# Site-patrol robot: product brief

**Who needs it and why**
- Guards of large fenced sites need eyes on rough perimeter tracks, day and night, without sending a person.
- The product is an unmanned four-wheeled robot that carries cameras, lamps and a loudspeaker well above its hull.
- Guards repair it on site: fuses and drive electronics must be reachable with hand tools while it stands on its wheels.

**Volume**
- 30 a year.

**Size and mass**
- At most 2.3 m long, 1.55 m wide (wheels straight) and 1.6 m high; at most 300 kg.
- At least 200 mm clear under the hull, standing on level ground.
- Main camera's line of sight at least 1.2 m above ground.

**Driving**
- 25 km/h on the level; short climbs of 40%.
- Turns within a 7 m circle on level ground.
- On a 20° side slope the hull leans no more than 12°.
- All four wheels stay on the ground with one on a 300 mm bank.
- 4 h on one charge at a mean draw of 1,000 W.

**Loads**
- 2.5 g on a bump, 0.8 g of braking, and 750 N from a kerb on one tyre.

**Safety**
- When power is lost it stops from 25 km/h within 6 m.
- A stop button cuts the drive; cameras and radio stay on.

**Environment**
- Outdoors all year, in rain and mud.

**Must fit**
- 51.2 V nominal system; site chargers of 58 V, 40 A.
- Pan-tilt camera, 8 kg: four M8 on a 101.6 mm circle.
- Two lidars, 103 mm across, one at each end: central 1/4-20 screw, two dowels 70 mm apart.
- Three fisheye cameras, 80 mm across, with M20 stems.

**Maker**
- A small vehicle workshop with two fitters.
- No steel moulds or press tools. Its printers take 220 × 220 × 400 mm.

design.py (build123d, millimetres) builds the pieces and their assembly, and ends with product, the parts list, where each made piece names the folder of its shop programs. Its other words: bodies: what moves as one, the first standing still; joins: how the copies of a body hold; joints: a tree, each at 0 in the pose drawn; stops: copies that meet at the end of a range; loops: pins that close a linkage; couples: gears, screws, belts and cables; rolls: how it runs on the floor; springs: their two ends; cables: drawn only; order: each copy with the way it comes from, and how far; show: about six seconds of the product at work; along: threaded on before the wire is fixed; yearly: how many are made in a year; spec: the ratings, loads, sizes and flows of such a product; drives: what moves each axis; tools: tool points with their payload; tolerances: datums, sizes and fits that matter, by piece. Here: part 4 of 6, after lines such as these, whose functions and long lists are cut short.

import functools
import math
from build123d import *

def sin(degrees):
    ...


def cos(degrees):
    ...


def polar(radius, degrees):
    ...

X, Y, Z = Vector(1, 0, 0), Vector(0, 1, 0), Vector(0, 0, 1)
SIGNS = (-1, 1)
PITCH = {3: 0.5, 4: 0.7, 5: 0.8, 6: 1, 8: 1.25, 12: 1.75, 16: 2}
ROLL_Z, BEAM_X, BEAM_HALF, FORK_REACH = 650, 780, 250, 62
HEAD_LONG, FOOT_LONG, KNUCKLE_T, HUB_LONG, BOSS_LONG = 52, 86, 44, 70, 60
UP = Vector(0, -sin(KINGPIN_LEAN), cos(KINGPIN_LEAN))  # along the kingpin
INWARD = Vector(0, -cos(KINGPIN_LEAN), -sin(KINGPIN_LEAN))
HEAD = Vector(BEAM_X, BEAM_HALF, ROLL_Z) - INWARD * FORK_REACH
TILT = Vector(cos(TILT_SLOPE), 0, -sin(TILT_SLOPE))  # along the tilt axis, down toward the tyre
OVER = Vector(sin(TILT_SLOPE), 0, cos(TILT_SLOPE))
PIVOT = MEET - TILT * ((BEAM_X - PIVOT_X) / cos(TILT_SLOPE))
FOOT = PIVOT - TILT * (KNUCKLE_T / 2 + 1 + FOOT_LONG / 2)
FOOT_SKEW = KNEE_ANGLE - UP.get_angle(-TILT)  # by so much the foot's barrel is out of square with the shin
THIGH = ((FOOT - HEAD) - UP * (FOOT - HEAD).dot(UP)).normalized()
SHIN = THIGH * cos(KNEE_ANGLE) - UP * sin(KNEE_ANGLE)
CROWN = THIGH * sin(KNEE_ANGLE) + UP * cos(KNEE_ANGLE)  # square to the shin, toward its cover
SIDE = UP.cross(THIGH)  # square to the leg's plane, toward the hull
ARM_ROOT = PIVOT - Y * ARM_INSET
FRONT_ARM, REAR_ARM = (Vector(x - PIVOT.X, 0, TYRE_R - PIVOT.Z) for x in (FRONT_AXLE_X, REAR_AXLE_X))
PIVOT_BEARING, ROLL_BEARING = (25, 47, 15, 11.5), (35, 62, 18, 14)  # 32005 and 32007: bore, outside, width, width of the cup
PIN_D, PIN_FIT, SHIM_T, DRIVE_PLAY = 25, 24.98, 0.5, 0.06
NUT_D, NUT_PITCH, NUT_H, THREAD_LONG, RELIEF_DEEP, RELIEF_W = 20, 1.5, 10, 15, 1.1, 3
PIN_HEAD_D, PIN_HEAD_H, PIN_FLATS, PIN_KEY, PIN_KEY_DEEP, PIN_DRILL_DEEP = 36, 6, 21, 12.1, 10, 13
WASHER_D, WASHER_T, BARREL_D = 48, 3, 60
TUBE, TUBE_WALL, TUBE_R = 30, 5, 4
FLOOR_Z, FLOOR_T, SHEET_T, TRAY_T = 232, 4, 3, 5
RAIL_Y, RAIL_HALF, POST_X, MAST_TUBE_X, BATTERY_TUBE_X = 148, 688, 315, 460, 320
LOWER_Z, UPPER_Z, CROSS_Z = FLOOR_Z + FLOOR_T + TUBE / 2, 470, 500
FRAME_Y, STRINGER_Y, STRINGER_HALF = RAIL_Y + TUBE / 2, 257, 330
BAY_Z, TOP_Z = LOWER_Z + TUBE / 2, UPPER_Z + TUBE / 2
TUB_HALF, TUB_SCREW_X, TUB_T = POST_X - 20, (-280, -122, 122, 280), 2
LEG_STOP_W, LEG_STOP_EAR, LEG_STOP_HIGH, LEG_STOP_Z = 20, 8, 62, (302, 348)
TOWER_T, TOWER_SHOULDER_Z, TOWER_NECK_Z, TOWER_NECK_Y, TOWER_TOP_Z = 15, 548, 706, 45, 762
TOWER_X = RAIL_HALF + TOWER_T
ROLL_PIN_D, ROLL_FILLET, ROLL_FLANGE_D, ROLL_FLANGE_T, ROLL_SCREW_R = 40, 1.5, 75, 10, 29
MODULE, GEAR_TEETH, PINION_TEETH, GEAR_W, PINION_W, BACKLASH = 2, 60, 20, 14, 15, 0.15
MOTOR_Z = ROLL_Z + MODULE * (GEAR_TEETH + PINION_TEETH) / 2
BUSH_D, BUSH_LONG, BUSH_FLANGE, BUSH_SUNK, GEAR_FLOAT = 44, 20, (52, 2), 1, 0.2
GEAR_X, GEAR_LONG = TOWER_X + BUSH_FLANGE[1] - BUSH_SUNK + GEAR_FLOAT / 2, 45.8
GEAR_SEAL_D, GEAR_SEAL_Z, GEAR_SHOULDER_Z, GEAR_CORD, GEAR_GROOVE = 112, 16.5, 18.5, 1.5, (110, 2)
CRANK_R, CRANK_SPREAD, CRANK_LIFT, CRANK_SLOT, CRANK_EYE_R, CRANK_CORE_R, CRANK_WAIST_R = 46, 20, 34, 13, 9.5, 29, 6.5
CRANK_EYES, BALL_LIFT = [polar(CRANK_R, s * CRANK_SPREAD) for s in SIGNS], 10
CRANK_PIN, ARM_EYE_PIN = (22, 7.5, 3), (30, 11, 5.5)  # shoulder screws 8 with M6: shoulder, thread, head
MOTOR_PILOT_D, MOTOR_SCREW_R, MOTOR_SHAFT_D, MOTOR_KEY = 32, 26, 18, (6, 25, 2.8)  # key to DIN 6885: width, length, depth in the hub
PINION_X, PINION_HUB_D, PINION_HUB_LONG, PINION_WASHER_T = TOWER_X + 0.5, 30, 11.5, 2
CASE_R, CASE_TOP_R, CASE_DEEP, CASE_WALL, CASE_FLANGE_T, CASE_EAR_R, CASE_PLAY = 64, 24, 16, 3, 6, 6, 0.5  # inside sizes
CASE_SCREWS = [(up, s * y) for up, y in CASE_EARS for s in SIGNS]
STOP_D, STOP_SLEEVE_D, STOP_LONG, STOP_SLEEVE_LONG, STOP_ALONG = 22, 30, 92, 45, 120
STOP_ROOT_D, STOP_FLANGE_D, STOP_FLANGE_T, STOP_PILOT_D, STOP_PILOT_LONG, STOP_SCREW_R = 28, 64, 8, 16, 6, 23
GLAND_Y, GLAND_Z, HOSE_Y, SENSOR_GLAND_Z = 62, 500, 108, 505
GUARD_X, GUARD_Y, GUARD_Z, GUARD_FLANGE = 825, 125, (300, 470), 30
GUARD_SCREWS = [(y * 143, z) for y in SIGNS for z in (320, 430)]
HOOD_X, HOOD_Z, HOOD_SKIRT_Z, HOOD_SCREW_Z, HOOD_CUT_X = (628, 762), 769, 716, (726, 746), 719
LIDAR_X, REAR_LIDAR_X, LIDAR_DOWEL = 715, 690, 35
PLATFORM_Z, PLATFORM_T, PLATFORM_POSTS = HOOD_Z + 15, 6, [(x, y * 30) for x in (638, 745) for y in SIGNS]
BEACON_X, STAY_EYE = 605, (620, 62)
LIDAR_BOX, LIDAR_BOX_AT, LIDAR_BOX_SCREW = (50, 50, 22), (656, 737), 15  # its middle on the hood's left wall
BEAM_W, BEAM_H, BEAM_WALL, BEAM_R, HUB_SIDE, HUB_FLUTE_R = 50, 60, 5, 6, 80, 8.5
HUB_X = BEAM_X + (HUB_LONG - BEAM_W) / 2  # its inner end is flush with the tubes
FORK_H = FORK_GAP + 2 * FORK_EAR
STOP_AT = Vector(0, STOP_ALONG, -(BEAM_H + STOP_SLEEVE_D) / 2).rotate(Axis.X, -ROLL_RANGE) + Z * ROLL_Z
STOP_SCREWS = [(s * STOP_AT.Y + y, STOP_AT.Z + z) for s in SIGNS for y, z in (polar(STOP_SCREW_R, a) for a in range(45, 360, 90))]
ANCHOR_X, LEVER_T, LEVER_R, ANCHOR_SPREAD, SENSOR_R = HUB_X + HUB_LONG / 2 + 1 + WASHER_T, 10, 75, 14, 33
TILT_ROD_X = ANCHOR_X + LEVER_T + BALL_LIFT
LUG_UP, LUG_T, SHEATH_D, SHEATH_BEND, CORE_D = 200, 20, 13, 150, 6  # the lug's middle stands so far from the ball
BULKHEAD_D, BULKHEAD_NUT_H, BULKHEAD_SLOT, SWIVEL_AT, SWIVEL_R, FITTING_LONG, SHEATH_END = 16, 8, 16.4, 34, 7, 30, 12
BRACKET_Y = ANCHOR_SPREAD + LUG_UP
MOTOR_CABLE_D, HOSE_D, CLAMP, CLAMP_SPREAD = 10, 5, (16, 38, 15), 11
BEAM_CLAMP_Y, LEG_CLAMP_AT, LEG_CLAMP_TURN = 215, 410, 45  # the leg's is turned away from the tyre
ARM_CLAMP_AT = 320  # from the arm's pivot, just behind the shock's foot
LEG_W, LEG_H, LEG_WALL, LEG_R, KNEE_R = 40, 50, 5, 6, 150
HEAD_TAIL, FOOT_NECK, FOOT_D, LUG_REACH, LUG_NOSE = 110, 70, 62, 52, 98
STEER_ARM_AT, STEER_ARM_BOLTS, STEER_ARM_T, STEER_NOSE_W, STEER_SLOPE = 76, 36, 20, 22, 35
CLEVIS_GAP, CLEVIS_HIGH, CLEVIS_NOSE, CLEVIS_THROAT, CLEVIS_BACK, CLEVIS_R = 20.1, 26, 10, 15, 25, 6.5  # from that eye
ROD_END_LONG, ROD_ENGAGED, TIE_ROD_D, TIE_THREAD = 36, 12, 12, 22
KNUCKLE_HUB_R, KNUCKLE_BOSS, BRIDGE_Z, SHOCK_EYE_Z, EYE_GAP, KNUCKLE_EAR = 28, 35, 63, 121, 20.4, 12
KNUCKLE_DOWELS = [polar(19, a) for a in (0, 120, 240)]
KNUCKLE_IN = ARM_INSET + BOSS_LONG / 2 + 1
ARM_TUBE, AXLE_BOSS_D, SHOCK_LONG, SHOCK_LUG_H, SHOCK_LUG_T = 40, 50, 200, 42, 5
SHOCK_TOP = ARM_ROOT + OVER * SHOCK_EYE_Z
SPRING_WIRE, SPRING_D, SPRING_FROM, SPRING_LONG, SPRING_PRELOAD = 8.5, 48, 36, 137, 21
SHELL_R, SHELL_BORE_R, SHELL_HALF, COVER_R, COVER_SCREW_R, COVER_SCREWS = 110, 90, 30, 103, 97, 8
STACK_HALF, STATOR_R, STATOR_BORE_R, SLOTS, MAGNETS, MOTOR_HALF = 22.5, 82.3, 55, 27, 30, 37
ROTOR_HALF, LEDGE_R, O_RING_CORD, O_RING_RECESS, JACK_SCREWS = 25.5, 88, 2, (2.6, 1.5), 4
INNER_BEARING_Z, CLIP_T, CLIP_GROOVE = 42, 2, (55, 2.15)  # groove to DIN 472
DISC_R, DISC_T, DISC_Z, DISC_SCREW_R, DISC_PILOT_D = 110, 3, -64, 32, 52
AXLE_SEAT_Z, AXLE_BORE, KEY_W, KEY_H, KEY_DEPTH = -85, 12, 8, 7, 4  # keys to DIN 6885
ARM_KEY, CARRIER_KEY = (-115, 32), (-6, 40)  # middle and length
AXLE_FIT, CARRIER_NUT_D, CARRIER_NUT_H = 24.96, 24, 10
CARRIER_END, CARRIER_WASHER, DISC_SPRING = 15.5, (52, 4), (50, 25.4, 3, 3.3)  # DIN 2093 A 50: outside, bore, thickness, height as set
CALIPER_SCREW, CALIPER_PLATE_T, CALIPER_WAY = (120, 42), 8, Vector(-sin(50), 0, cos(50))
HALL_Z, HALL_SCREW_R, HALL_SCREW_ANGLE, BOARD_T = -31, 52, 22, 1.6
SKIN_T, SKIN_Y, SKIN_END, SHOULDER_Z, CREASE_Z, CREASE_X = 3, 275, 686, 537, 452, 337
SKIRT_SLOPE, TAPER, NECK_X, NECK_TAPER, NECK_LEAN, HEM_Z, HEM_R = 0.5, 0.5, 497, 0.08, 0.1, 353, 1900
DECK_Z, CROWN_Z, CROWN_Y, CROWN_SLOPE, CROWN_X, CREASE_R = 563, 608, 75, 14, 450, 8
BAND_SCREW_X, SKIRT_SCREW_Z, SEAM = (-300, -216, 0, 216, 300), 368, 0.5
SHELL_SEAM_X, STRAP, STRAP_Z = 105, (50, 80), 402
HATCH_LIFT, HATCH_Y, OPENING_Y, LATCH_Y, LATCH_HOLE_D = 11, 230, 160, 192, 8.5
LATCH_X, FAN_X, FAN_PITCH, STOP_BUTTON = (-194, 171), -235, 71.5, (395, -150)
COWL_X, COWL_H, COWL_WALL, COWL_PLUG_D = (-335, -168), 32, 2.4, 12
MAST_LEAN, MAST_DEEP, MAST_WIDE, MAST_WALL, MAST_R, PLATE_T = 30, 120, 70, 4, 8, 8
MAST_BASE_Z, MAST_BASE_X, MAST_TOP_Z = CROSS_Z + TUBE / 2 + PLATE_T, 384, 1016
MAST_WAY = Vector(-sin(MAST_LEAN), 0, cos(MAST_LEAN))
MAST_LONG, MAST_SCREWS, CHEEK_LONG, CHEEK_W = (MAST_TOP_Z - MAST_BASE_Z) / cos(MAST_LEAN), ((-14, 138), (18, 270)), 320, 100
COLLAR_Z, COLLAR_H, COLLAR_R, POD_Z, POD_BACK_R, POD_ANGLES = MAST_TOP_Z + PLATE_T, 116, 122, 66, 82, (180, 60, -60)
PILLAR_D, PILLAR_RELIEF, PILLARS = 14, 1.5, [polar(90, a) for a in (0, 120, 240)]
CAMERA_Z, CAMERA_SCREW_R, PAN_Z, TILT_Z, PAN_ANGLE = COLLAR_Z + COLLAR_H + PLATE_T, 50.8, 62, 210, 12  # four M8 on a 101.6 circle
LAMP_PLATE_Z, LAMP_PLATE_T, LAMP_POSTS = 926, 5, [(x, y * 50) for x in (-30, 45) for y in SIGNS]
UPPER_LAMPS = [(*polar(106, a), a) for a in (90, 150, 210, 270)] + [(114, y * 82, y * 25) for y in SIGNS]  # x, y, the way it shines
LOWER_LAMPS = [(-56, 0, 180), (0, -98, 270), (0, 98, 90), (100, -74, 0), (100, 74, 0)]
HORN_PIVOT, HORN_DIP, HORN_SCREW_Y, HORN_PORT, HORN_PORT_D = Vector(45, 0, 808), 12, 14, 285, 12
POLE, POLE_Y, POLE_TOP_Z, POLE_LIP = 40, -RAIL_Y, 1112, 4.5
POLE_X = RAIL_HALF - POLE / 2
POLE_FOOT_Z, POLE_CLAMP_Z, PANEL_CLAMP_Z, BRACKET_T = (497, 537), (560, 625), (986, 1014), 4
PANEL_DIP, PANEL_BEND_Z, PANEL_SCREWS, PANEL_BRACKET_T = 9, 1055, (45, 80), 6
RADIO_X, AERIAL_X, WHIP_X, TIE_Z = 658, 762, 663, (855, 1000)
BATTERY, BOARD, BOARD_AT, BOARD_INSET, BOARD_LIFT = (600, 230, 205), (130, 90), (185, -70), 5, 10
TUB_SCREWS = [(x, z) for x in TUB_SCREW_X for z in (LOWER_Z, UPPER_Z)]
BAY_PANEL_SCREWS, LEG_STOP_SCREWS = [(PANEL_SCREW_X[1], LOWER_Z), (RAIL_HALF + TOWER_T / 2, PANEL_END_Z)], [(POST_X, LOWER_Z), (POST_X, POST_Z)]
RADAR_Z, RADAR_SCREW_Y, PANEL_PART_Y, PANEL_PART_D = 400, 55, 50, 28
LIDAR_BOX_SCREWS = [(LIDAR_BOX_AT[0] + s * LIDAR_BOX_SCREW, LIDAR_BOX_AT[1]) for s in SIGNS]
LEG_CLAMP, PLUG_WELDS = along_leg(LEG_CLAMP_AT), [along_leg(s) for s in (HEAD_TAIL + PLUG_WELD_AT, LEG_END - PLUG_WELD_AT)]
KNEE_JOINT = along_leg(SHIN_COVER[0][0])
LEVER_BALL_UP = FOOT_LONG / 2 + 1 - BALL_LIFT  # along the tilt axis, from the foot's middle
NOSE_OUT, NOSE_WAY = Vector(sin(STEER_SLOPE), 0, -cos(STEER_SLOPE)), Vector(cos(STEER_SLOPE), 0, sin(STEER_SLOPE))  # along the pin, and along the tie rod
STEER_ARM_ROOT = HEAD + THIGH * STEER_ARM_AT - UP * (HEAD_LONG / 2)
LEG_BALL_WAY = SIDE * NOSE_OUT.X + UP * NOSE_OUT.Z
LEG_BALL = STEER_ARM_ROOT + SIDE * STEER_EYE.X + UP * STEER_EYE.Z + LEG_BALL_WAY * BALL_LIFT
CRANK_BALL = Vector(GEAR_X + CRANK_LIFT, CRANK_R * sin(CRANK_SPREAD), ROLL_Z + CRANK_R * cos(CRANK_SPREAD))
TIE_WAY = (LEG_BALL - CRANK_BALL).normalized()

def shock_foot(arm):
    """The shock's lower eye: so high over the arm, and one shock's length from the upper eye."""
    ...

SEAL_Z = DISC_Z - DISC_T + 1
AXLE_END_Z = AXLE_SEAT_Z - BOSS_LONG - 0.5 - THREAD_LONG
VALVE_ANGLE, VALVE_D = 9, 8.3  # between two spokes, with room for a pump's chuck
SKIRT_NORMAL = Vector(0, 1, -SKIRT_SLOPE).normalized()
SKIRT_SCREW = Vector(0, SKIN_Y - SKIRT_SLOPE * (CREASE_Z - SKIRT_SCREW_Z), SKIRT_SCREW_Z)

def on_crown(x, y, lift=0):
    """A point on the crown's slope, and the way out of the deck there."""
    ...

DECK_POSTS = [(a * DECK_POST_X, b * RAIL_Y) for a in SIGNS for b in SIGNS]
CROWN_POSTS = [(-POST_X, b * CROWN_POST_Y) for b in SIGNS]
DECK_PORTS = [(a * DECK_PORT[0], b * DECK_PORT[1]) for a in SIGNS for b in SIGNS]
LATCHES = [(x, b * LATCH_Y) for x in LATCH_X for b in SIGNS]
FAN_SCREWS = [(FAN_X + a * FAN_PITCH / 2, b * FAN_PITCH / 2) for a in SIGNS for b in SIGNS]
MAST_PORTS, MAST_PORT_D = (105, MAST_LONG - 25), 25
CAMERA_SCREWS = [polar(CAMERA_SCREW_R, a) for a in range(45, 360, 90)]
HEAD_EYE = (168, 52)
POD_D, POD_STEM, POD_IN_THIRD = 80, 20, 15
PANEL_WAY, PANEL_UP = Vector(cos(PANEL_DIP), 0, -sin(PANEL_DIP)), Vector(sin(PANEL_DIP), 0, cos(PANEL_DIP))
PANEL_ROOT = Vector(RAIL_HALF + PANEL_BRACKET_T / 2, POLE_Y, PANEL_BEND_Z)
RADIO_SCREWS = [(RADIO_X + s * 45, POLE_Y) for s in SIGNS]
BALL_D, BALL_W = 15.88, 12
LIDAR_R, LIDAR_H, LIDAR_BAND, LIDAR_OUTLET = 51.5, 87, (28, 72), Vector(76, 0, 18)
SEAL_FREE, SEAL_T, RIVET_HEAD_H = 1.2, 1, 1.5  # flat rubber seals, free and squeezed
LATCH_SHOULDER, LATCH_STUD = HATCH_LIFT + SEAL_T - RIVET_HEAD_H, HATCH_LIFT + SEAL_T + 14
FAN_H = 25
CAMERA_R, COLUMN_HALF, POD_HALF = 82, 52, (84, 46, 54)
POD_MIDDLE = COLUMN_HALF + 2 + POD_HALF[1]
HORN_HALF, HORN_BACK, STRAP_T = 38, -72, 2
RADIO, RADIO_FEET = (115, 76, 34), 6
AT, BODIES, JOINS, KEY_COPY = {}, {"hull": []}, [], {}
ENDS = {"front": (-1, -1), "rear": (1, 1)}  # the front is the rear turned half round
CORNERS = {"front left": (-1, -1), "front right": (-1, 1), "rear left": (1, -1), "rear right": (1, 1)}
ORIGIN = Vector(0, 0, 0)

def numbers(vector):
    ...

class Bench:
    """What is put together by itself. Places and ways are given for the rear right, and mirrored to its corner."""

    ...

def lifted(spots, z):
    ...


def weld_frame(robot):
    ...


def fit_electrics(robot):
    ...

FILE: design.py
def fit_shell(robot):
    for name, end in ENDS.items():
        hull = robot.at(end)
        tub = hull.aside(f"tub side {len(AT.get('Tub side', [])) + 1}")
        tub.fit("Skirt bracket", by=Y * 60, weld=tub.fit("Tub side", Y * FRAME_Y, Y, -X))
        hull.take(tub, Y * 30, Z * -300)
        hull.screws("Button screw M5x10", [(x, FRAME_Y + TUB_T, z) for x, z in TUB_SCREWS], Y, 30)
        shell, seam = hull.aside(f"side shell {len(AT['Tub side'])}"), Vector(SHELL_SEAM_X, SKIN_Y - SKIRT_SLOPE * (CREASE_Z - STRAP_Z), STRAP_Z)
        halves = [shell.fit("Side shell"), shell.fit("Short side shell", by=X * 60)]
        shell.fit("Shell strap", seam - SKIRT_NORMAL * SKIN_T, -SKIRT_NORMAL, X, by=Y * -60, glue=halves)
        hull.take(shell, Y * 200)
        hull.screws("Button screw M5x12", [(x, SKIN_Y, CROSS_Z) for x in BAND_SCREW_X], Y)
        hull.screws("Button screw M5x16", [SKIRT_SCREW], SKIRT_NORMAL)
        hull.fit("Small lock nut", SKIRT_SCREW - SKIRT_NORMAL * (SKIN_T + SHEET_T), -SKIRT_NORMAL, by=[SKIRT_NORMAL * -20, Z * -100])
    robot.screws("Standoff M5x75", lifted(DECK_POSTS, TOP_Z), Z)
    robot.screws("Standoff M5x90", lifted(CROWN_POSTS, CROSS_Z + TUBE / 2), Z)
    deck = robot.aside("deck")
    skin = deck.fit("Deck")
    for latch in LATCHES:
        at, out = on_crown(*latch)
        deck.fit("Rivet nut", at, out, by=out * 40, crimp=skin)
    deck.screws("Grommet", lifted(DECK_PORTS, DECK_Z), Z)
    at, out = on_crown(*STOP_BUTTON)
    deck.fit("Stop button", at, out, by=out * 40)
    deck.fit("Stop contacts", at - out * SKIN_T, -out, by=out * -40)
    for gasket_name in ("Front gasket", "Rear gasket"):
        deck.fit(gasket_name, by=Z * 60, glue=skin)
    deck.fit("Deck seal", by=Z * -100, glue=skin)
    robot.take(deck, Z * 350)
    robot.screws("Button screw M5x12", lifted(DECK_POSTS, DECK_Z) + lifted(CROWN_POSTS, CROWN_Z), Z)


def fit_bay_panel(hull):
    hand, face = hull.corner[0] * hull.corner[1], FRAME_Y + TUB_T
    hull.fit("Bay panel", Y * (face if hand > 0 else FRAME_Y), Y * -hand, X, by=[Y * 6.5, Z * -100, Y * 100])
    hull.screws("Button screw M5x10", [(x, face, z) for x, z in BAY_PANEL_SCREWS], Y, 30)
    hull.fit("Leg stop", (POST_X, face, 0), X * hand, Y, by=Y * 45)
    hull.screws("Button screw M5x16", [(x, face + LEG_STOP_EAR, z) for x, z in LEG_STOP_SCREWS], Y, 30)


def fit_hatches(robot):
    lid, top = robot.aside("front hatch"), CROWN_Z + HATCH_LIFT
    lid.fit("Front hatch")
    lid.fit("Cowl", Z * top, by=Z * 60)
    lid.fit("Cowl plug", (FAN_X, 0, top + COWL_H), by=Z * 20)
    lid.fit("Fan", (FAN_X, 0, top - SKIN_T - FAN_H), by=Z * -80)
    lid.screws("Fan screw", lifted(FAN_SCREWS, top - SKIN_T - FAN_H), -Z)
    robot.take(lid, Z * 60, Y * -520)
    lid = robot.aside("rear hatch")
    lid.fit("Hatch seal", by=Z * -80, glue=lid.fit("Rear hatch"))
    robot.take(lid, MAST_WAY * 60, X * -105, Y * -520)
    for latch in LATCHES:
        at, out = on_crown(*latch, HATCH_LIFT)
        robot.fit("Latch washer", at, out, by=out * 45)
        robot.fit("Latch", at + out * SEAL_T, out, by=out * 45)


def round_x(x, z, radius, angles):
    """Spots on a circle about an axis along x; 0 degrees is up."""
    return [Vector(x, radius * sin(a), z + radius * cos(a)) for a in angles]


def fit_steering(hull, name):
    square = range(45, 360, 90)
    for piece, spots in (("Gland M20", [(s * GLAND_Y, GLAND_Z) for s in SIGNS]), ("Gland M12", [(-HOSE_Y, GLAND_Z), (0, SENSOR_GLAND_Z), (HOSE_Y, GLAND_Z)])):
        hull.screws(piece, [(TOWER_X, y, z) for y, z in spots], X)
    for s in SIGNS:
        at = Vector(TOWER_X, s * STOP_AT.Y, STOP_AT.Z)
        post = hull.fit("Stop post", at, X, by=X * 45)
        KEY_COPY[name, "stop", s * hull.corner[1]] = hull.fit("Stop sleeve", at + X * (STOP_LONG - STOP_SLEEVE_LONG), X, by=X * 80, glue=post)
    hull.screws("Cap screw M8x20", [(TOWER_X + STOP_FLANGE_T, y, z) for y, z in STOP_SCREWS], X)
    hull.fit("Roll pin", (RAIL_HALF, 0, ROLL_Z), X, Z, by=X * -180)
    hull.screws("Cap screw M8x25", round_x(RAIL_HALF - ROLL_FLANGE_T, ROLL_Z, ROLL_SCREW_R, square), -X)
    drive, mesh = Vector(RAIL_HALF, 0, MOTOR_Z), Z.rotate(Axis.X, 180 / PINION_TEETH)
    motor = [hull.place("Steering motor", drive, X, Z), hull.place("Steering shaft", drive, X, mesh, f"{name} pinion")]
    hull.put(motor, X * -60)
    hull.screws("Cap screw M5x16", round_x(TOWER_X - 6, MOTOR_Z, MOTOR_SCREW_R, square), X)
    wheel = hull.aside(f"{name} steering gear", f"{name} gear")
    gear = wheel.fit("Steering gear", (GEAR_X, 0, ROLL_Z), X, Z)
    for z, way in ((0, X), (GEAR_LONG, -X)):
        wheel.fit("Gear bush", Vector(GEAR_X + z, 0, ROLL_Z) + way * (BUSH_SUNK - BUSH_FLANGE[1]), way, by=way * -45, press=gear)
    wheel.fit("Gear O-ring", (GEAR_X + GEAR_SEAL_Z, 0, ROLL_Z), X, by=X * 45)
    hull.take(wheel, X * 160)
    shaft = hull.at(hull.corner, f"{name} pinion")
    pinion = shaft.fit("Pinion", (PINION_X, 0, MOTOR_Z), X, mesh, by=X * 45)
    shaft.screws("Pinion washer", [(PINION_X + PINION_W, 0, MOTOR_Z)], X)
    shaft.screws("Button screw M6x16", [(PINION_X + PINION_W + PINION_WASHER_T, 0, MOTOR_Z)], X)
    hull.fit("Gear case", (TOWER_X, 0, ROLL_Z), X, Z, by=X * 170)
    hull.screws("Cap screw M4x16", [(TOWER_X + CASE_FLANGE_T, y, ROLL_Z + up) for up, y in CASE_SCREWS], X)
    KEY_COPY.update({(name, "motor"): motor, (name, "gears"): [pinion, gear]})


def fit_tie_rod(robot, name):
    """It goes in, and comes out, with the beam and the leg in place."""
    end, corner = name.split()[0], CORNERS[name]
    hull, gear, leg = robot.at(corner), f"{end} gear", f"{name} leg"
    rod = hull.aside(f"{name} tie rod", f"{name} tie rod")
    rod.fit("Tie rod", (CRANK_BALL + LEG_BALL) / 2, TIE_WAY)
    for ball, bolt, way, body, packing, lift in ((CRANK_BALL, X, TIE_WAY, gear, "Crank shim", CRANK_SLOT / 2), (LEG_BALL, LEG_BALL_WAY, -TIE_WAY, leg, "Ball spacer", BALL_LIFT)):
        rod.fit("Jam nut", ball + way * ROD_END_LONG, way, by=way * -45)
        rod.put(rod.rod_end(ball, bolt, way, body), way * -45)
        for s in SIGNS:
            rod.fit(packing, ball + bolt * (s * lift), bolt * -s, by=bolt * (s * 20), body=body)
    rod.fit("Steering arm", STEER_ARM_ROOT, UP, SIDE, by=(SIDE * NOSE_WAY.X + UP * NOSE_WAY.Z) * -45, body=leg)
    rod.screws("Arm eye pin", [LEG_BALL + LEG_BALL_WAY * (CLEVIS_HIGH - BALL_LIFT - ARM_EYE_PIN[0])], LEG_BALL_WAY, 60, leg)
    hull.take(rod, Y * 30, TIE_WAY * 380)
    hull.screws("Crank pin", [(GEAR_X + GEAR_LONG - CRANK_PIN[0], CRANK_BALL.Y, CRANK_BALL.Z)], X, 160, gear)
    hull.screws("Arm screw", [STEER_ARM_ROOT - UP * STEER_ARM_T + THIGH * (s * STEER_ARM_BOLTS / 2) for s in SIGNS], -UP, body=leg)


def fit_beam(robot, name):
    hull, body, middle, across = robot.at(ENDS[name]), f"{name} beam", Vector(HUB_X, 0, ROLL_Z), Vector(BEAM_X, 0, ROLL_Z)
    beam = hull.aside(body, body)
    hub = beam.fit("Beam hub", middle, X, Z)
    for s in SIGNS:
        half = beam.at((ENDS[name][0], s))
        tube = KEY_COPY[name, "beam tube", s] = half.fit("Beam tube", across, Z, Y, by=Y * 60, weld=hub)
        KEY_COPY[name, "fork", s] = half.fit("Fork", HEAD, UP, INWARD, by=INWARD * -60, weld=tube)
        half.fit("Cable bracket", across + Vector(BEAM_W / 2, BRACKET_Y), by=X * 60, weld=tube)
    beam.bearings(middle, X, HUB_LONG, hub, "hull", ("Roll bearing", ROLL_BEARING))
    beam.fit("Sensor ring", middle + X * (HUB_LONG / 2), X, by=X * 45, glue=hub)
    hull.fit("Roll washer", middle - X * (HUB_LONG / 2 + 1 + WASHER_T), X, by=X * 130)
    hull.take(beam, X * 140)
    hull.fit("Thrust washer", middle + X * (HUB_LONG / 2 + 1), X, by=X * 45)
    hull.fit("Anchor plate", (ANCHOR_X, 0, ROLL_Z), X, Z, by=X * 45)
    hull.screws("Pivot nut", [(ANCHOR_X + LEVER_T, 0, ROLL_Z)], X)
    hull.screws("Roll sensor", [(ANCHOR_X + LEVER_T, 0, ROLL_Z + SENSOR_R)], X)
    for corner_name, corner in CORNERS.items():
        if corner_name.startswith(name):
            half = hull.at(corner)
            half.fit("Ball spacer", ANCHOR_BALL - X * BALL_LIFT, X, by=X * 30)
            fit_cable_end(half, f"{corner_name} upper", body, ANCHOR_BALL, BEAM_SHEATH, Y, X, X * 45)
            half.screws("Cap screw M8x25", [ANCHOR_BALL + X * (BALL_W / 2)], X, 30)


def swivel_of(sheath, way):
    return sheath - way * SWIVEL_AT


def fit_cable_end(bench, name, carrier, ball, sheath, way, bolt, by):
    """One end of a tilt cable drops into its slot, where two nuts hold it. The rod end and its jam nut set the camber."""
    swivel = swivel_of(sheath, way)
    along, end = (swivel - ball).normalized(), bench.aside(f"{name} cable end", f"{name} rod")
    guided = KEY_COPY[name, "rod"] = [end.place("Guide tube", swivel, -along, body=f"{name} guide"), end.place("Tilt rod", ball + along * (ROD_END_LONG - ROD_ENGAGED), along)]
    nuts = [end.place("Bulkhead nut", at, way * s, body=carrier) for at, s in ((sheath, 1), (sheath - way * LUG_T, -1))]
    end.put([end.place("Sheath end", sheath, way, body=carrier), *nuts, *guided])
    end.fit("Jam nut", ball + along * ROD_END_LONG, along, by=along * -45)
    end.put(end.rod_end(ball, bolt, along, bench.body), along * -45)
    bench.take(end, by)


ANCHOR_BALL = Vector(TILT_ROD_X, ANCHOR_SPREAD, ROLL_Z - LEVER_R)
BEAM_SHEATH = Vector(TILT_ROD_X, BRACKET_Y + LUG_T / 2, ROLL_Z - LEVER_R)
LEVER_BALL = FOOT - TILT * LEVER_BALL_UP + SIDE * LEVER_R
LEG_SHEATH = LEVER_BALL - SHIN * (LUG_UP + LUG_T / 2) - SIDE * (LEVER_R - LUG_REACH)


def on_leg(point):
    """From the leg's own plane to the rear right corner."""
    return HEAD + THIGH * point[0] + SIDE * point[1] + UP * point[2]


def fit_leg(robot, name):
    corner, body, beam = CORNERS[name], f"{name} leg", f"{name.split()[0]} beam"
    hull = robot.at(corner)
    leg = hull.aside(body, body)
    tube = leg.fit("Leg tube", HEAD, UP, THIGH)
    head = KEY_COPY[name, "head"] = leg.fit("Leg head", HEAD, UP * corner[0] * corner[1], THIGH, by=THIGH * -80, weld=tube)
    foot = leg.fit("Leg foot", FOOT, -TILT, -SHIN, by=SHIN * 80, weld=tube)
    leg.fit("Cable lug", FOOT - SHIN * (LUG_UP + LEVER_BALL_UP * sin(FOOT_SKEW)), CROWN, SIDE, by=SIDE * 60, weld=tube)
    knee, way = on_leg(tuple(KNEE_JOINT.origin)), on_leg(tuple(KNEE_JOINT.z_dir)) - HEAD
    for cover, out in (("Thigh cover", UP - way * 0.3), ("Shin cover", CROWN)):
        leg.fit(cover, knee, way, SIDE * corner[0] * corner[1], by=out * 100, glue=tube)
    leg.bearings(HEAD, UP, HEAD_LONG, head, beam, spacer="Kingpin sleeve")
    leg.bearings(FOOT, TILT, FOOT_LONG, foot, f"{name} knuckle")
    for s in SIGNS:  # chosen to fill the fork
        leg.screws("Shim", [HEAD + UP * (s * (HEAD_LONG / 2 + 1))], UP * s, body=beam)
    hull.take(leg, INWARD * -120)
    fork = robot.at(corner, beam)
    fork.fit("Kingpin", HEAD + UP * (FORK_H / 2), -UP, by=UP * 110)
    fork.screws("Thrust washer", [HEAD - UP * (FORK_H / 2)], -UP)
    fork.screws("Pivot nut", [HEAD - UP * (FORK_H / 2 + WASHER_T)], -UP)


LEG_BELLY = on_leg(tuple(LEG_CLAMP.y_dir * -1)) - HEAD


def clamp_seats(name):
    """Under the beam, under the leg, and inside the swing arm; x runs along the lines, toward their wheel end, and the motor cable lies at +y."""
    way = arm_of(name).normalized()
    leg = Plane(on_leg(tuple(LEG_CLAMP.origin)) + LEG_BELLY * (LEG_H / 2), SHIN * cos(LEG_CLAMP_TURN) + SIDE * sin(LEG_CLAMP_TURN), LEG_BELLY)
    return Plane((BEAM_X, BEAM_CLAMP_Y, ROLL_Z - BEAM_H / 2), Y, -Z), leg, Plane(ARM_ROOT + way * ARM_CLAMP_AT - Y * (ARM_TUBE / 2), Y.cross(way), -Y)


def fit_clamps(robot, name):
    corner = CORNERS[name]
    for body, seat in zip((f"{name.split()[0]} beam", f"{name} leg", f"{name} arm"), clamp_seats(name)):
        bench = robot.at(corner, body)
        bench.fit("Cable clamp", seat.origin, seat.z_dir, seat.x_dir * (corner[0] * corner[1]), by=seat.z_dir * 30)
        bench.screws("Cap screw M5x20", [seat.origin + seat.z_dir * CLAMP[2]], seat.z_dir, 30)


def arm_of(name):
    return FRONT_ARM if name.startswith("front") else REAR_ARM


def axle_of(name):
    return PIVOT + arm_of(name)


def fit_suspension(robot, name):
    corner, reach = CORNERS[name], arm_of(name)
    way, axle, foot = reach.normalized(), axle_of(name), shock_foot(reach)
    up, down = way.cross(Y), (foot - SHOCK_TOP).normalized()
    arm = robot.at(corner).aside(f"{name} arm", f"{name} arm")
    tube = arm.fit(f"{name.split()[0].title()} arm tube", ARM_ROOT, up, way)
    boss = arm.fit("Arm boss", ARM_ROOT, Y, by=way * -60, weld=tube)
    seat = arm.fit("Axle boss", axle + Y * (AXLE_SEAT_Z - BOSS_LONG / 2), Y, Z, by=way * 60, weld=tube)
    arm.fit("Caliper plate", axle + Y * (AXLE_SEAT_Z - CALIPER_PLATE_T), Y, CALIPER_WAY, by=Y * 60, weld=seat)
    for s in SIGNS:
        arm.fit("Shock lug", foot + Y * (s * (EYE_GAP + SHOCK_LUG_T) / 2), up, way, by=up * 60, weld=tube)
    arm.bearings(ARM_ROOT, Y, BOSS_LONG, boss, f"{name} knuckle", spacer="Arm sleeve")

    shock = arm.aside(f"{name} shock", f"{name} shock")
    damper = KEY_COPY[name, "damper"] = [shock.place("Shock body", SHOCK_TOP, down, Y.cross(down)), shock.place("Shock rod", SHOCK_TOP, down, Y.cross(down), f"{name} shock rod")]
    shock.put(damper)
    KEY_COPY[name, "spring"] = shock.fit("Spring", SHOCK_TOP + down * SPRING_FROM, down, by=down * 160, body="hull")
    shock.fit("Shock eye", SHOCK_TOP, down, Y.cross(down), by=down * 45, body=f"{name} shock rod")

    unit = arm.aside(f"{name} suspension", f"{name} knuckle")
    knuckle = unit.fit("Knuckle", PIVOT, OVER, -Y)
    spindle = PIVOT + TILT * (KNUCKLE_T / 2)
    unit.fit("Spindle", spindle, -TILT, -Y, by=TILT * 170)
    for x, z in KNUCKLE_DOWELS:
        unit.fit("Dowel", spindle - Y * x + OVER * z + TILT * PIN_HEAD_H, -TILT, by=TILT * 45, press=knuckle)
    unit.take(arm, OVER * -120)
    unit.fit("Arm pin", PIVOT - Y * (KNUCKLE_IN + KNUCKLE_BOSS), Y, by=Y * -130, press=knuckle)
    for piece, y in (("Thrust washer", BOSS_LONG / 2 + 1), ("Pivot nut", BOSS_LONG / 2 + 1 + WASHER_T)):
        unit.fit(piece, ARM_ROOT + Y * y, Y, by=[Y * 17, OVER * -80])
    unit.take(shock, down.cross(Y) * 120)
    for eye, cheek, long, body in ((SHOCK_TOP, KNUCKLE_EAR, 60, None), (foot, SHOCK_LUG_T, 45, arm.body)):
        unit.screws(f"Cap screw M8x{long}", [eye + Y * (EYE_GAP / 2 + cheek)], Y, long + 5, body)
        unit.screws("Lock nut", [eye - Y * (EYE_GAP / 2 + cheek)], -Y, body=body)

    hull, lever = robot.at(corner, unit.body), FOOT - TILT * (FOOT_LONG / 2 + 1)
    hull.take(unit, TILT * 130)
    fit_cable_end(hull, f"{name} lower", f"{name} leg", LEVER_BALL, LEG_SHEATH, -SHIN, TILT, CROWN * 45)
    hull.fit("Ball spacer", LEVER_BALL - TILT * BALL_LIFT, TILT, by=TILT * -30)
    hull.fit("Tilt lever", lever - TILT * (LEVER_T / 2), TILT * -(corner[0] * corner[1]), SIDE, by=TILT * -45)
    hull.screws("Pivot nut", [lever - TILT * LEVER_T], -TILT)
    hull.screws("Cap screw M8x25", [LEVER_BALL + TILT * (BALL_W / 2)], TILT, 30)


def fit_wheel(robot, name):
    corner, centre = CORNERS[name], axle_of(name)
    hand, turning = corner[0] * corner[1], f"{name} wheel"

    def spot(z, radius=0, angle=0):
        """z outward from the tyre's middle; 0 degrees is up."""
        return centre + Vector(hand * radius * sin(angle), z, radius * cos(angle))

    hull = robot.at(corner, f"{name} arm")
    motor, stator, wheel = hull.aside(f"{name} hub motor"), hull.aside(f"{name} stator"), hull.aside(turning, turning)
    cover_screws = range(0, 360, 360 // COVER_SCREWS)

    def with_bearing(side, out, z):
        bench = hull.aside(f"{name} {side.lower()} cover", turning)
        housing = bench.fit(f"{side} cover", centre, out, Z)
        rings = [bench.place(f"{side} bearing bore ring", centre + out * z, out, body=hull.body), bench.place(f"{side} bearing seat ring", centre + out * z, out)]
        bench.put(rings, out * -45)
        JOINS.append([rings[1], housing, "press"])
        return bench, housing

    (cover, inner), (outer_cover, _) = with_bearing("Inner", -Y, INNER_BEARING_Z), with_bearing("Outer", Y, MOTOR_HALF)
    cover.fit("Circlip", spot(-INNER_BEARING_Z), Y, by=Y * 45)
    cover.fit("Shaft seal", spot(SEAL_Z), Y, by=Y * -45, press=inner)

    carrier = stator.fit("Stator carrier", centre, Y, Z)
    stack = [stator.place("Stator stack", centre, Y, Z), stator.place("Stator winding", centre, Y, Z)]
    stator.put(stack, Y * 80)
    JOINS.append([stack[0], carrier, "press"])
    stator.fit("Hall board", spot(HALL_Z - BOARD_T), Y, Z, by=Y * -45)
    stator.screws("Cap screw M3x8", [spot(HALL_Z - BOARD_T, HALL_SCREW_R, 180 + s * HALL_SCREW_ANGLE) for s in SIGNS], -Y)

    rim = wheel.fit("Wheel", centre, Y, Z)
    rotor = wheel.fit("Magnet ring", centre, Y, Z, by=Y * -80, glue=rim)
    # The tyre, with its limp tube inside, is levered over the rim and seated by the air
    tyre, tube = wheel.place("Tyre", centre, Y, Z), wheel.place("Inner tube", centre, Y, spot(0, 1, VALVE_ANGLE) - centre)
    wheel.put([tyre, tube], Y * 100)
    JOINS.extend([copy, rim, "press"] for copy in (tyre, tube))

    motor.fit("Motor plug", spot(AXLE_END_Z), Y, by=Y * -45, glue=motor.fit("Axle", centre, Y, Z))
    motor.take(cover, Y * 140)
    motor.fit("Carrier key", spot(CARRIER_KEY[0], PIN_D / 2 - KEY_DEPTH), Z, Y, by=Z * 45)
    motor.take(stator, Y * 110)
    for piece, z in (("Carrier washer", 0), ("Disc spring", CARRIER_WASHER[1]), ("Carrier nut", CARRIER_WASHER[1] + DISC_SPRING[3])):
        motor.screws(piece, [spot(CARRIER_END + z)], Y)
    o_ring_z = SHELL_HALF - O_RING_RECESS[1] / 2
    motor.fit("Inner O-ring", spot(-o_ring_z), Y, by=Y * 100, body=turning)
    # Four jacking screws let the rotor down over the stator against its magnets' pull, with 0.5 mm strips in the air gap; they also part the motor.
    motor.take(wheel, Y * 140)
    motor.screws("Cap screw M5x16", [spot(-SHELL_HALF - 5, COVER_SCREW_R, a) for a in cover_screws], -Y, body=turning)
    motor.fit("Outer O-ring", spot(o_ring_z), Y, by=Y * 45, body=turning)
    motor.take(outer_cover, Y * 60)
    motor.screws("Cap screw M5x16", [spot(SHELL_HALF + 5, COVER_SCREW_R, a) for a in cover_screws], Y, body=turning)
    motor.fit("Brake disc", spot(DISC_Z), -Y, Z, by=Y * -120, body=turning)
    motor.screws("Button screw M6x16", [spot(DISC_Z - DISC_T, DISC_SCREW_R, a) for a in range(0, 360, 60)], -Y, body=turning)
    motor.fit("Arm key", spot(ARM_KEY[0], PIN_D / 2 - KEY_DEPTH), Z, Y, by=Z * 45)

    hull.take(motor, Y * 120)
    hull.screws("Thrust washer", [spot(AXLE_SEAT_Z - BOSS_LONG)], -Y)
    hull.screws("Pivot nut", [spot(AXLE_SEAT_Z - BOSS_LONG - WASHER_T)], -Y)
    hull.fit("Caliper", centre, Y, CALIPER_WAY, by=[CALIPER_WAY * 45, Z * 150])
    hull.screws("Cap screw M8x20", [spot(AXLE_SEAT_Z - CALIPER_PLATE_T) + CALIPER_WAY * CALIPER_SCREW[0] + Y.cross(CALIPER_WAY) * (s * CALIPER_SCREW[1]) for s in SIGNS], -Y)
    KEY_COPY.update({(name, "motor"): [stack[0], rotor], (name, "tyre"): tyre})


def fit_lidar(bench, x, z, outlet, t, long):
    bench.put([bench.place("Lidar", (x, 0, z), Z, outlet), bench.place("Lidar window", (x, 0, z + LIDAR_BAND[0]))], Z * 45)
    bench.screws(f"Lidar screw {long}", [(x, 0, z - t)], -Z)


def fit_end(robot, name):
    hull = robot.at(ENDS[name])
    box, hood = hull.aside(f"{name} guard"), hull.aside(f"{name} hood")
    hood.fit("Steering hood")
    left = Y * -hull.corner[1]
    hood.fit("Lidar box", X * LIDAR_BOX_AT[0] + left * (TOWER_NECK_Y + SHEET_T) + Z * LIDAR_BOX_AT[1], left, X, by=left * 45)
    hood.put([hood.place("Button screw M5x10", X * x + left * TOWER_NECK_Y + Z * z, -left) for x, z in LIDAR_BOX_SCREWS], left * -20, Z * -45)
    if name == "front":
        box.fit("Nose guard")
        box.fit("Radar", (GUARD_X, 0, RADAR_Z), X, Z, by=X * 45)
        box.screws("Cap screw M5x10", [(GUARD_X - SHEET_T, s * RADAR_SCREW_Y, RADAR_Z) for s in SIGNS], -X)
        fit_lidar(hood, LIDAR_X, HOOD_Z, -X, SHEET_T, "short")
    else:
        box.fit("Tail guard")
        for piece, s in (("Isolator", -1), ("Charging socket", 1)):
            box.fit(piece, (GUARD_X, s * PANEL_PART_Y, RADAR_Z), X, Z, by=X * 45)
            box.screws("Panel nut", [(GUARD_X - SHEET_T, s * PANEL_PART_Y, RADAR_Z)], -X)
        hood.screws("Standoff M5x15", lifted(PLATFORM_POSTS, HOOD_Z), Z)
        hood.screws("Small lock nut", lifted(PLATFORM_POSTS, HOOD_Z - SHEET_T), -Z)
        top, platform = PLATFORM_Z + PLATFORM_T, hood.aside("platform")
        platform.fit("Platform", Z * PLATFORM_Z)
        fit_lidar(platform, REAR_LIDAR_X, top, -Y, PLATFORM_T, "long")
        hood.take(platform, Z * 45)
        hood.screws("Button screw M5x12", lifted(PLATFORM_POSTS, top), Z)
        hood.screws("Beacon", [(BEACON_X, 0, top)], Z)
        hood.screws("Eye bolt", [(STAY_EYE[0], s * STAY_EYE[1], top) for s in SIGNS], Z)
    hull.take(box, X * 60)
    hull.screws("Button screw M5x12", [(TOWER_X + SHEET_T, y, z) for y, z in GUARD_SCREWS], X)
    hull.take(hood, Z * 80)
    for s in SIGNS:
        hull.screws("Button screw M5x12", [(RAIL_HALF + TOWER_T / 2, s * (TOWER_NECK_Y + SHEET_T), z) for z in HOOD_SCREW_Z], Y * s, 30)

def fit_pole(robot):
    pole, middle, top = robot.aside("pole"), Vector(POLE_X, POLE_Y), POLE_TOP_Z + BRACKET_T
    profile = pole.fit("Pole", middle + Z * TOP_Z)
    for z in POLE_FOOT_Z[::-1]:
        pole.fit("Foot nut", middle + Z * z + X * (POLE / 2 - POLE_LIP), X, Z, by=Z * -80)
    for bracket, out, heights, t in (("Pole bracket", -Y, POLE_CLAMP_Z, BRACKET_T), ("Panel bracket", X, PANEL_CLAMP_Z, PANEL_BRACKET_T)):
        for z in heights:
            pole.fit("Slot nut", middle + Z * z + out * (POLE / 2 - POLE_LIP), out, Z, by=Z * (POLE_TOP_Z - z + 20))
        pole.fit(bracket, by=out * 60)
        pole.screws(f"Button screw M6x{t + 10}", [middle + Z * z + out * (POLE / 2 + t) for z in heights], out)
    pole.fit("Pole cap", Z * POLE_TOP_Z, by=Z * 45)
    pole.screws("Button screw M8x20", [middle + Z * top], Z)
    pole.fit("Radio", (RADIO_X, POLE_Y, top), by=Z * 45)
    pole.screws("Button screw M5x12", lifted(RADIO_SCREWS, POLE_TOP_Z), -Z, 20)
    pole.screws("Whip aerial", [(WHIP_X, POLE_Y, top + RADIO_FEET + RADIO[2])], Z)
    pole.screws("Aerial", [(AERIAL_X, POLE_Y, top)], Z)
    pole.fit("Satellite panel", PANEL_ROOT + PANEL_UP * (PANEL_BRACKET_T / 2), PANEL_UP, PANEL_WAY, by=PANEL_WAY * 300)
    pole.screws("Button screw M6x16", [PANEL_ROOT + PANEL_WAY * s - PANEL_UP * (PANEL_BRACKET_T / 2) for s in PANEL_SCREWS], -PANEL_UP)
    for piece, z in zip(("Lower cable tie", "Upper cable tie"), TIE_Z):
        pole.fit(piece, middle + Z * z, tie=profile)
        pole.steps[-1]["in_place"] = "tied"
    robot.take(pole, Z * 350)
    robot.screws("Button screw M8x30", [(TOWER_X + BRACKET_T, POLE_Y, z) for z in POLE_FOOT_Z], X)  # they clamp the pole to the tower


def hang_lamps(bench, lamps, z, t):
    for x, y, angle in lamps:
        bench.put([bench.place(piece, (x, y, z), Z, polar(1, angle)) for piece in ("Lamp", "Lamp lens")], Vector(polar(100, angle)))
    bench.screws("Button screw M6x16", [(x, y, z + t) for x, y, _ in lamps], Z)


MAST_FOOT, HORN_WAY = Vector(MAST_BASE_X, 0, MAST_BASE_Z), Vector(-cos(HORN_DIP), 0, -sin(HORN_DIP))
CAMERA_WAY, CAMERA_PIVOT = Vector(polar(1, 180 + PAN_ANGLE)), Z * (CAMERA_Z + TILT_Z)
CAMERA_ACROSS = Z.cross(CAMERA_WAY)


def on_mast(x, y, z):
    return MAST_FOOT + Y.cross(MAST_WAY) * x + Y * y + MAST_WAY * z


def fit_mast(robot):
    mast = robot.aside("mast")
    mast.fit("Head plate", Z * MAST_TOP_Z, by=Z * 60, weld=mast.fit("Mast", MAST_FOOT, MAST_WAY, X))
    mast.screws("Mast grommet", [on_mast(-MAST_DEEP / 2, 0, z) for z in MAST_PORTS], MAST_WAY.cross(Y), 20)
    mast.screws("Horn grommet", [on_mast(-MAST_DEEP / 2, 0, HORN_PORT)], MAST_WAY.cross(Y), 20)
    hang_lamps(mast, UPPER_LAMPS, MAST_TOP_Z, PLATE_T)
    mast.screws("Standoff M5x85", lifted(LAMP_POSTS, MAST_TOP_Z), -Z)
    tier = mast.aside("lower lamps")
    tier.fit("Lamp plate", Z * LAMP_PLATE_Z)
    tier.screws("Lamp junction", [Z * (LAMP_PLATE_Z + LAMP_PLATE_T)], Z)
    hang_lamps(tier, LOWER_LAMPS, LAMP_PLATE_Z, LAMP_PLATE_T)
    mast.take(tier, Z * -20, X * -300)
    mast.screws("Button screw M5x12", lifted(LAMP_POSTS, LAMP_PLATE_Z), -Z)
    mast.fit("Horn strap", HORN_PIVOT, by=Z * -120)
    mast.screws("Cap screw M5x8", [(HORN_PIVOT.X, s * HORN_SCREW_Y, LAMP_PLATE_Z - STRAP_T) for s in SIGNS], -Z)
    mast.fit("Horn", HORN_PIVOT, HORN_WAY, Z, by=Z * -120)
    for s in SIGNS:
        mast.screws("Cap screw M6x12", [HORN_PIVOT + Y * (s * (HORN_HALF + STRAP_T))], Y * s)
    mast.screws("Eye bolt", [(HEAD_EYE[0], s * HEAD_EYE[1], COLLAR_Z) for s in SIGNS], Z)
    mast.screws("Pillar", lifted(PILLARS, COLLAR_Z), Z)
    collar, thirds = mast.aside("collar"), []
    for angle in POD_ANGLES:
        thirds.append(collar.fit("Collar third", Z * COLLAR_Z, Z, polar(1, angle - POD_IN_THIRD), by=[Vector(polar(60, angle))] * bool(thirds), glue=thirds))
    for angle in POD_ANGLES:
        out = Vector(polar(1, angle))
        back = out * POD_BACK_R + Z * (COLLAR_Z + POD_Z)
        collar.put([collar.place("Fisheye camera", back, out), collar.place("Fisheye lens", back + out * 38, out)], out * 60)
        collar.fit("Stem nut", back - out * 4, -out, by=[out * -25, Z * 100])
    mast.take(collar, Z * 140)
    head = mast.aside("camera")
    unit = [head.place("Camera base", Z * CAMERA_Z), head.place("Camera column", Z * CAMERA_Z, Z, CAMERA_WAY, "camera column"), head.place("Camera head", CAMERA_PIVOT, Z, CAMERA_WAY, "camera head")]
    head.put(unit + [head.place("Camera window", CAMERA_PIVOT + CAMERA_WAY * (POD_HALF[0] - 8) + CAMERA_ACROSS * (s * POD_MIDDLE), CAMERA_WAY, CAMERA_ACROSS, "camera head") for s in SIGNS])
    head.fit("Camera plate", Z * (CAMERA_Z - PLATE_T), by=Z * -45)
    head.screws("Cap screw M8x20", lifted(CAMERA_SCREWS, CAMERA_Z - PLATE_T), -Z)
    mast.take(head, Z * 60)
    for pillar in PILLARS:
        mast.fit("Button screw M6x20", (*pillar, CAMERA_Z), by=[Z * 30, Vector(pillar) * 1.5])
    robot.take(mast, MAST_WAY * 400)
    for s in SIGNS:
        robot.screws("Button screw M8x12", [on_mast(x, s * MAST_WIDE / 2, z) for x, z in MAST_SCREWS], Y * s)


ROBOT = Bench("robot")
weld_frame(ROBOT)
fit_electrics(ROBOT)
fit_shell(ROBOT)
for end_name in ENDS:
    fit_steering(ROBOT.at(ENDS[end_name]), end_name)
fit_pole(ROBOT)
for end_name in ENDS:
    fit_beam(ROBOT, end_name)
    fit_end(ROBOT, end_name)
for corner_name in CORNERS:
    fit_leg(ROBOT, corner_name)
    fit_tie_rod(ROBOT, corner_name)
    fit_suspension(ROBOT, corner_name)
    fit_wheel(ROBOT, corner_name)
    fit_clamps(ROBOT, corner_name)
fit_mast(ROBOT)
for corner_signs in CORNERS.values():
    fit_bay_panel(ROBOT.at(corner_signs))
fit_hatches(ROBOT)


# ================================================================ what the pieces are

ALLOY, SHEET_ALLOY, PIN_STEEL, PLATE_STEEL = "aluminium 6061-T6", "aluminium 5052-H32", "alloy steel 42CrMo4", "structural steel S355"
YELLOW, YELLOW_PLASTIC, BLACK, BRIGHT = "#e6dc96 paint", "#e6dc96 plastic", "#17181b paint", "aluminium"
MADE = [
    (ALLOY, BLACK, ["Tower", "Lower rail", "Upper rail", "Post", "Battery tube", "Cross tube", "Mast tube", "Stringer", "Mast base", "Mast cheek", "Beam hub", "Beam tube", "Fork", "Cable bracket",
                    "Inner cover", "Outer cover", "Lamp plate", "Platform"]),
    (ALLOY, YELLOW, ["Leg tube", "Leg head", "Cable lug", "Mast", "Head plate", "Camera plate"]),
    (ALLOY, BRIGHT, ["Knuckle", "Arm boss", "Axle boss", "Front arm tube", "Rear arm tube", "Shock lug", "Caliper plate", "Stator carrier", "Pillar"]),
    ("aluminium 6063-T6", BRIGHT, ["Pole"]),
    ("aluminium A356", YELLOW, ["Leg foot"]),
    ("aluminium A356", BRIGHT, ["Wheel"]),
    (SHEET_ALLOY, BRIGHT, ["Floor", "Front tray", "Rear tray", "Top tray", "Pole bracket", "Pole cap"]),
    (SHEET_ALLOY, BLACK, ["Tub side", "Skirt bracket", "Nose guard", "Tail guard", "Steering hood"]),
    (PIN_STEEL, "zinc steel", ["Roll pin", "Kingpin", "Spindle", "Arm pin", "Axle"]),
    ("case-hardening steel 16MnCr5", "zinc steel", ["Steering gear", "Pinion"]),
    ("steel C45", "zinc steel", ["Stop post", "Tie rod"]),
    (PLATE_STEEL, "zinc steel", ["Thrust washer", "Roll washer", "Anchor plate", "Steering arm", "Tilt lever", "Panel bracket"]),
    ("stainless steel 420", "stainless steel", ["Brake disc"]),
    ("spring steel", BLACK, ["Spring"]),
    ("ASA", YELLOW_PLASTIC, ["Side shell", "Deck", "Front hatch", "Rear hatch", "Cowl", "Collar third", "Thigh cover", "Shin cover"]),
    ("FR4", "green", ["Control board", "Hall board"]),
    ("PETG", "clear", ["Board cover"]),
    (SHEET_ALLOY, BLACK, ["Bay panel"]),
    ("acetal (POM)", "black plastic", ["Leg stop"]),
    ("ASA", YELLOW_PLASTIC, ["Short side shell", "Shell strap"]),
    (ALLOY, BLACK, ["Gear case"]),
    ("steel C45", "steel", ["Kingpin sleeve", "Arm sleeve"]),
    (PLATE_STEEL, "zinc steel", ["Carrier washer"]),
]
PIECES = {name: {"folder": name.lower().replace(" ", "_"), "material": material, "finish": finish} for material, finish, names in MADE for name in names}


def thread(male, d, spots, way, long, pitch=None):
    return [{"male": male, "d": d, "pitch": pitch or PITCH[d], "from": numbers(spot), "to": numbers(Vector(spot) + way * long)} for spot in spots]


def stud(d, long, pitch=None):
    return thread(True, d, [ORIGIN], -Z, long, pitch)


def tapped(d, spots, way, long, pitch=None):
    return thread(False, d, spots, way, long, pitch)


PIECES["Pillar"]["threads"] = thread(True, 6, [Z * -PILLAR_RELIEF], -Z, PLATE_T - PILLAR_RELIEF)
PIECES["Head plate"]["threads"] = tapped(6, PILLARS, Z, PLATE_T)


def bought(name, material, finish, grams, threads=None):
    return {"bought": name, "material": material, "finish": finish, "grams": grams, **({"threads": threads} if threads else {})}


def standoff_entry(d, long, stud_long, grams):
    return bought(f"male-female hexagon standoff M{d} x {long} + {stud_long}, stainless", "stainless steel 303", "stainless steel", grams, stud(d, stud_long) + tapped(d, [Z * long], -Z, min(2.4 * d, long - 2)))


for piece_name in AT:
    kind, _, size = piece_name.rpartition(" ")
    if kind in ("Cap screw", "Button screw"):
        PIECES[piece_name] = {"bought": f"{'ISO4762' if kind == 'Cap screw' else 'ISO7380'} {size}", "finish": "stainless steel"}

TAPER_BEARING, LARGE_BEARING = (f"taper roller bearing {size}, with its Nilos sealing ring" for size in ("32005, 25 x 47 x 15", "32007, 35 x 62 x 18"))
ROD_END = "ball joint head DIN ISO 12240-4 K, bore 8, tapped M8"
TYRE = "block-tread tyre 3.00-14, 520 x 80, with rim tape and inner tube, TR4 valve"
TILT_CABLE = "heavy push-pull cable, 76 stroke, 2.5 kN push, 4 kN pull, 150 least bend radius, with M8 rods, guide tubes that swivel 8 degrees, M16 x 1.5 bulkheads and their nuts"
DAMPER = "coil-over damper, 200 between eyes of 8 x 20, with end stops"
STATOR = "hub motor stator 165 x 45, 27 slots, wound for 48 V, 1 kW"
STEERING_MOTOR = "sealed planetary gear motor 62 mm, 48 V 300 W, 42 N m at 38 rpm, 50 N m peak, with driver, holding brake and absolute encoder"
CAMERA = "pan-tilt camera, daylight and thermal, PoE 60 W, IP66, with worm gear motors and slip ring"
LIDAR, FISHEYE, LED_LAMP = "3D lidar, 16 channels, 103 x 87, 12 V 8 W, IP67", "fisheye camera, PoE 6 W, IP67, with M20 stem", "LED work lamp 12 V 12 W, IP67"
PIECES.update({
    "Pivot nut": bought("all-metal self-locking thin nut M20 x 1.5, 30 across flats, 10 high", "steel", "zinc steel", 33, tapped(NUT_D, [ORIGIN], Z, NUT_H, NUT_PITCH)),
    "Stem nut": {"bought": "ISO4035 M20x1.5"},
    "Small lock nut": {"bought": "ISO7040 M5"},
    "Shim": bought("shim ring DIN 988 25 x 35 x 0.5", "spring steel", "steel", 2),
    "Jam nut": {"bought": "ISO4035 M8"},
    "Lock nut": {"bought": "ISO7040 M8"},
    "Dowel": {"bought": "ISO2338 6x20"},
    "Fan screw": {"bought": "TAPPING 3.9x38"},
    "Inner bearing bore ring": {"bought": "BEARING 6205"},
    "Inner bearing seat ring": {"bought": "BEARING 6205"},
    "Outer bearing bore ring": {"bought": "BEARING 6204"},
    "Outer bearing seat ring": {"bought": "BEARING 6204"},
    "Lidar screw short": bought("button head screw 1/4-20 x 3/8, stainless", "stainless steel 304", "stainless steel", 4, stud(6.35, 9.5, 1.27)),
    "Lidar screw long": bought("button head screw 1/4-20 x 1/2, stainless", "stainless steel 304", "stainless steel", 5, stud(6.35, 12.7, 1.27)),
    "Standoff M3x10": standoff_entry(3, BOARD_LIFT, 6, 2),
    "Standoff M5x15": standoff_entry(5, 15, 10, 6),
    "Standoff M5x75": standoff_entry(5, 75, 8, 32),
    "Standoff M5x85": standoff_entry(5, 85, 8, 36),
    "Standoff M5x90": standoff_entry(5, 90, 8, 38),
    "Pinion washer": bought("large washer DIN 440 M6, 6.6 x 22 x 2", "steel", "zinc steel", 5),
    "Ball spacer": bought("conical rod end spacer 8.1 x 16 x 4, hardened steel", "steel", "zinc steel", 3),
    "Crank shim": bought("shim ring DIN 988 8 x 14 x 0.5", "spring steel", "steel", 0.4),
    "Crank pin": bought("low-head shoulder screw 8 x 22, M6 x 7.5, head 13 x 3, 12.9", "alloy steel 12.9", "zinc steel", 13, stud(6, CRANK_PIN[1])),
    "Arm eye pin": bought("shoulder screw 8 x 30, M6, ISO 7379, 12.9", "alloy steel 12.9", "zinc steel", 19, stud(6, ARM_EYE_PIN[1])),
    "Arm screw": {"bought": "ISO4762 M8x35 10.9", "finish": "zinc steel"},
    "Panel nut": bought("panel nut M28 x 1.5", "PA6", "black plastic", 4, tapped(PANEL_PART_D, [ORIGIN], Z, 5, 1.5)),
    "Rivet nut": bought("blind rivet nut M6, flat head, sheet 0.5-3, steel", "steel", "zinc steel", 3, tapped(6, [Z * -7.5], -Z, 6.5)),
    "Slot nut": bought("sliding block M6, 22 long, for an 8 mm profile groove", "steel", "zinc steel", 10, tapped(6, [Z * 1.2], -Z, 7.6)),
    "Foot nut": bought("sliding block M8, 22 long, for an 8 mm profile groove", "steel", "zinc steel", 9, tapped(8, [ORIGIN], -Z, 6.4)),
    "Eye bolt": bought("eye bolt M6, 75 kg, stainless A2", "stainless steel 304", "stainless steel", 30, stud(6, 13)),
    "Latch": bought("wing latch screw M6, with a shoulder 8 x 10.5, stainless", "stainless steel 304", "chrome", 70, thread(True, 6, [Z * -LATCH_SHOULDER], -Z, LATCH_STUD - LATCH_SHOULDER)),
    "Latch washer": bought("sealing washer 8 x 46 x 1.2, EPDM", "rubber EPDM", "black rubber", 2),
    "Circlip": {**bought("bore circlip DIN 472 52 x 2, groove 55 x 2.15", "spring steel", "blackened steel", 9), "flexible": True},
    "Carrier nut": bought("all-metal self-locking thin nut M24 x 1.5, 36 across flats, 10 high", "steel", "zinc steel", 52, tapped(CARRIER_NUT_D, [ORIGIN], Z, CARRIER_NUT_H, NUT_PITCH)),
    "Disc spring": bought("disc spring 50 x 25.4 x 3, 4.1 free, set to 3.3 at 12 kN", "spring steel 51CrV4", "blackened steel", 34),
    "Gear O-ring": {"bought": f"ORING {GEAR_GROOVE[0]}x{GEAR_CORD}", "material": "rubber NBR"},
    "Inner O-ring": {"bought": f"ORING {2 * SHELL_BORE_R}x{O_RING_CORD}", "material": "rubber NBR"},
    "Outer O-ring": {"bought": f"ORING {2 * LEDGE_R}x{O_RING_CORD}", "material": "rubber NBR"},
    "Arm key": bought("parallel key DIN6885 A 8 x 7 x 32, steel C45", "steel C45", "steel", 13),
    "Carrier key": bought("parallel key DIN6885 A 8 x 7 x 40, steel C45", "steel C45", "steel", 17),
    "Bearing cup": bought(TAPER_BEARING, "bearing steel 100Cr6", "ground steel", 36),
    "Bearing cone": bought(TAPER_BEARING, "bearing steel 100Cr6", "ground steel", 74),
    "Roll bearing cup": bought(LARGE_BEARING, "bearing steel 100Cr6", "ground steel", 75),
    "Roll bearing cone": bought(LARGE_BEARING, "bearing steel 100Cr6", "ground steel", 150),
    "Gear bush": bought("polymer collar bearing, bore 40, outside 44, 20 long", "acetal (POM)", "dark grey plastic", 10),
    "Rod end": bought(ROD_END, "steel", "zinc steel", 32.7, tapped(8, [Z * ROD_END_LONG], -Z, 16)),
    "Rod end ball": bought(ROD_END, "bearing steel 100Cr6", "chrome", 10.3),
    "Sheath end": bought(TILT_CABLE, "steel", "zinc steel", 85, thread(True, BULKHEAD_D, [Z * (BULKHEAD_NUT_H + 6)], -Z, LUG_T + 2 * BULKHEAD_NUT_H + 8, NUT_PITCH)),
    "Bulkhead nut": bought(TILT_CABLE, "steel", "zinc steel", 18, tapped(BULKHEAD_D, [ORIGIN], Z, BULKHEAD_NUT_H, NUT_PITCH)),
    "Guide tube": bought(TILT_CABLE, "stainless steel 304", "stainless steel", 36),
    "Tilt rod": bought(TILT_CABLE, "stainless steel 303", "stainless steel", 45, thread(True, 8, [ORIGIN], Z, TIE_THREAD)),
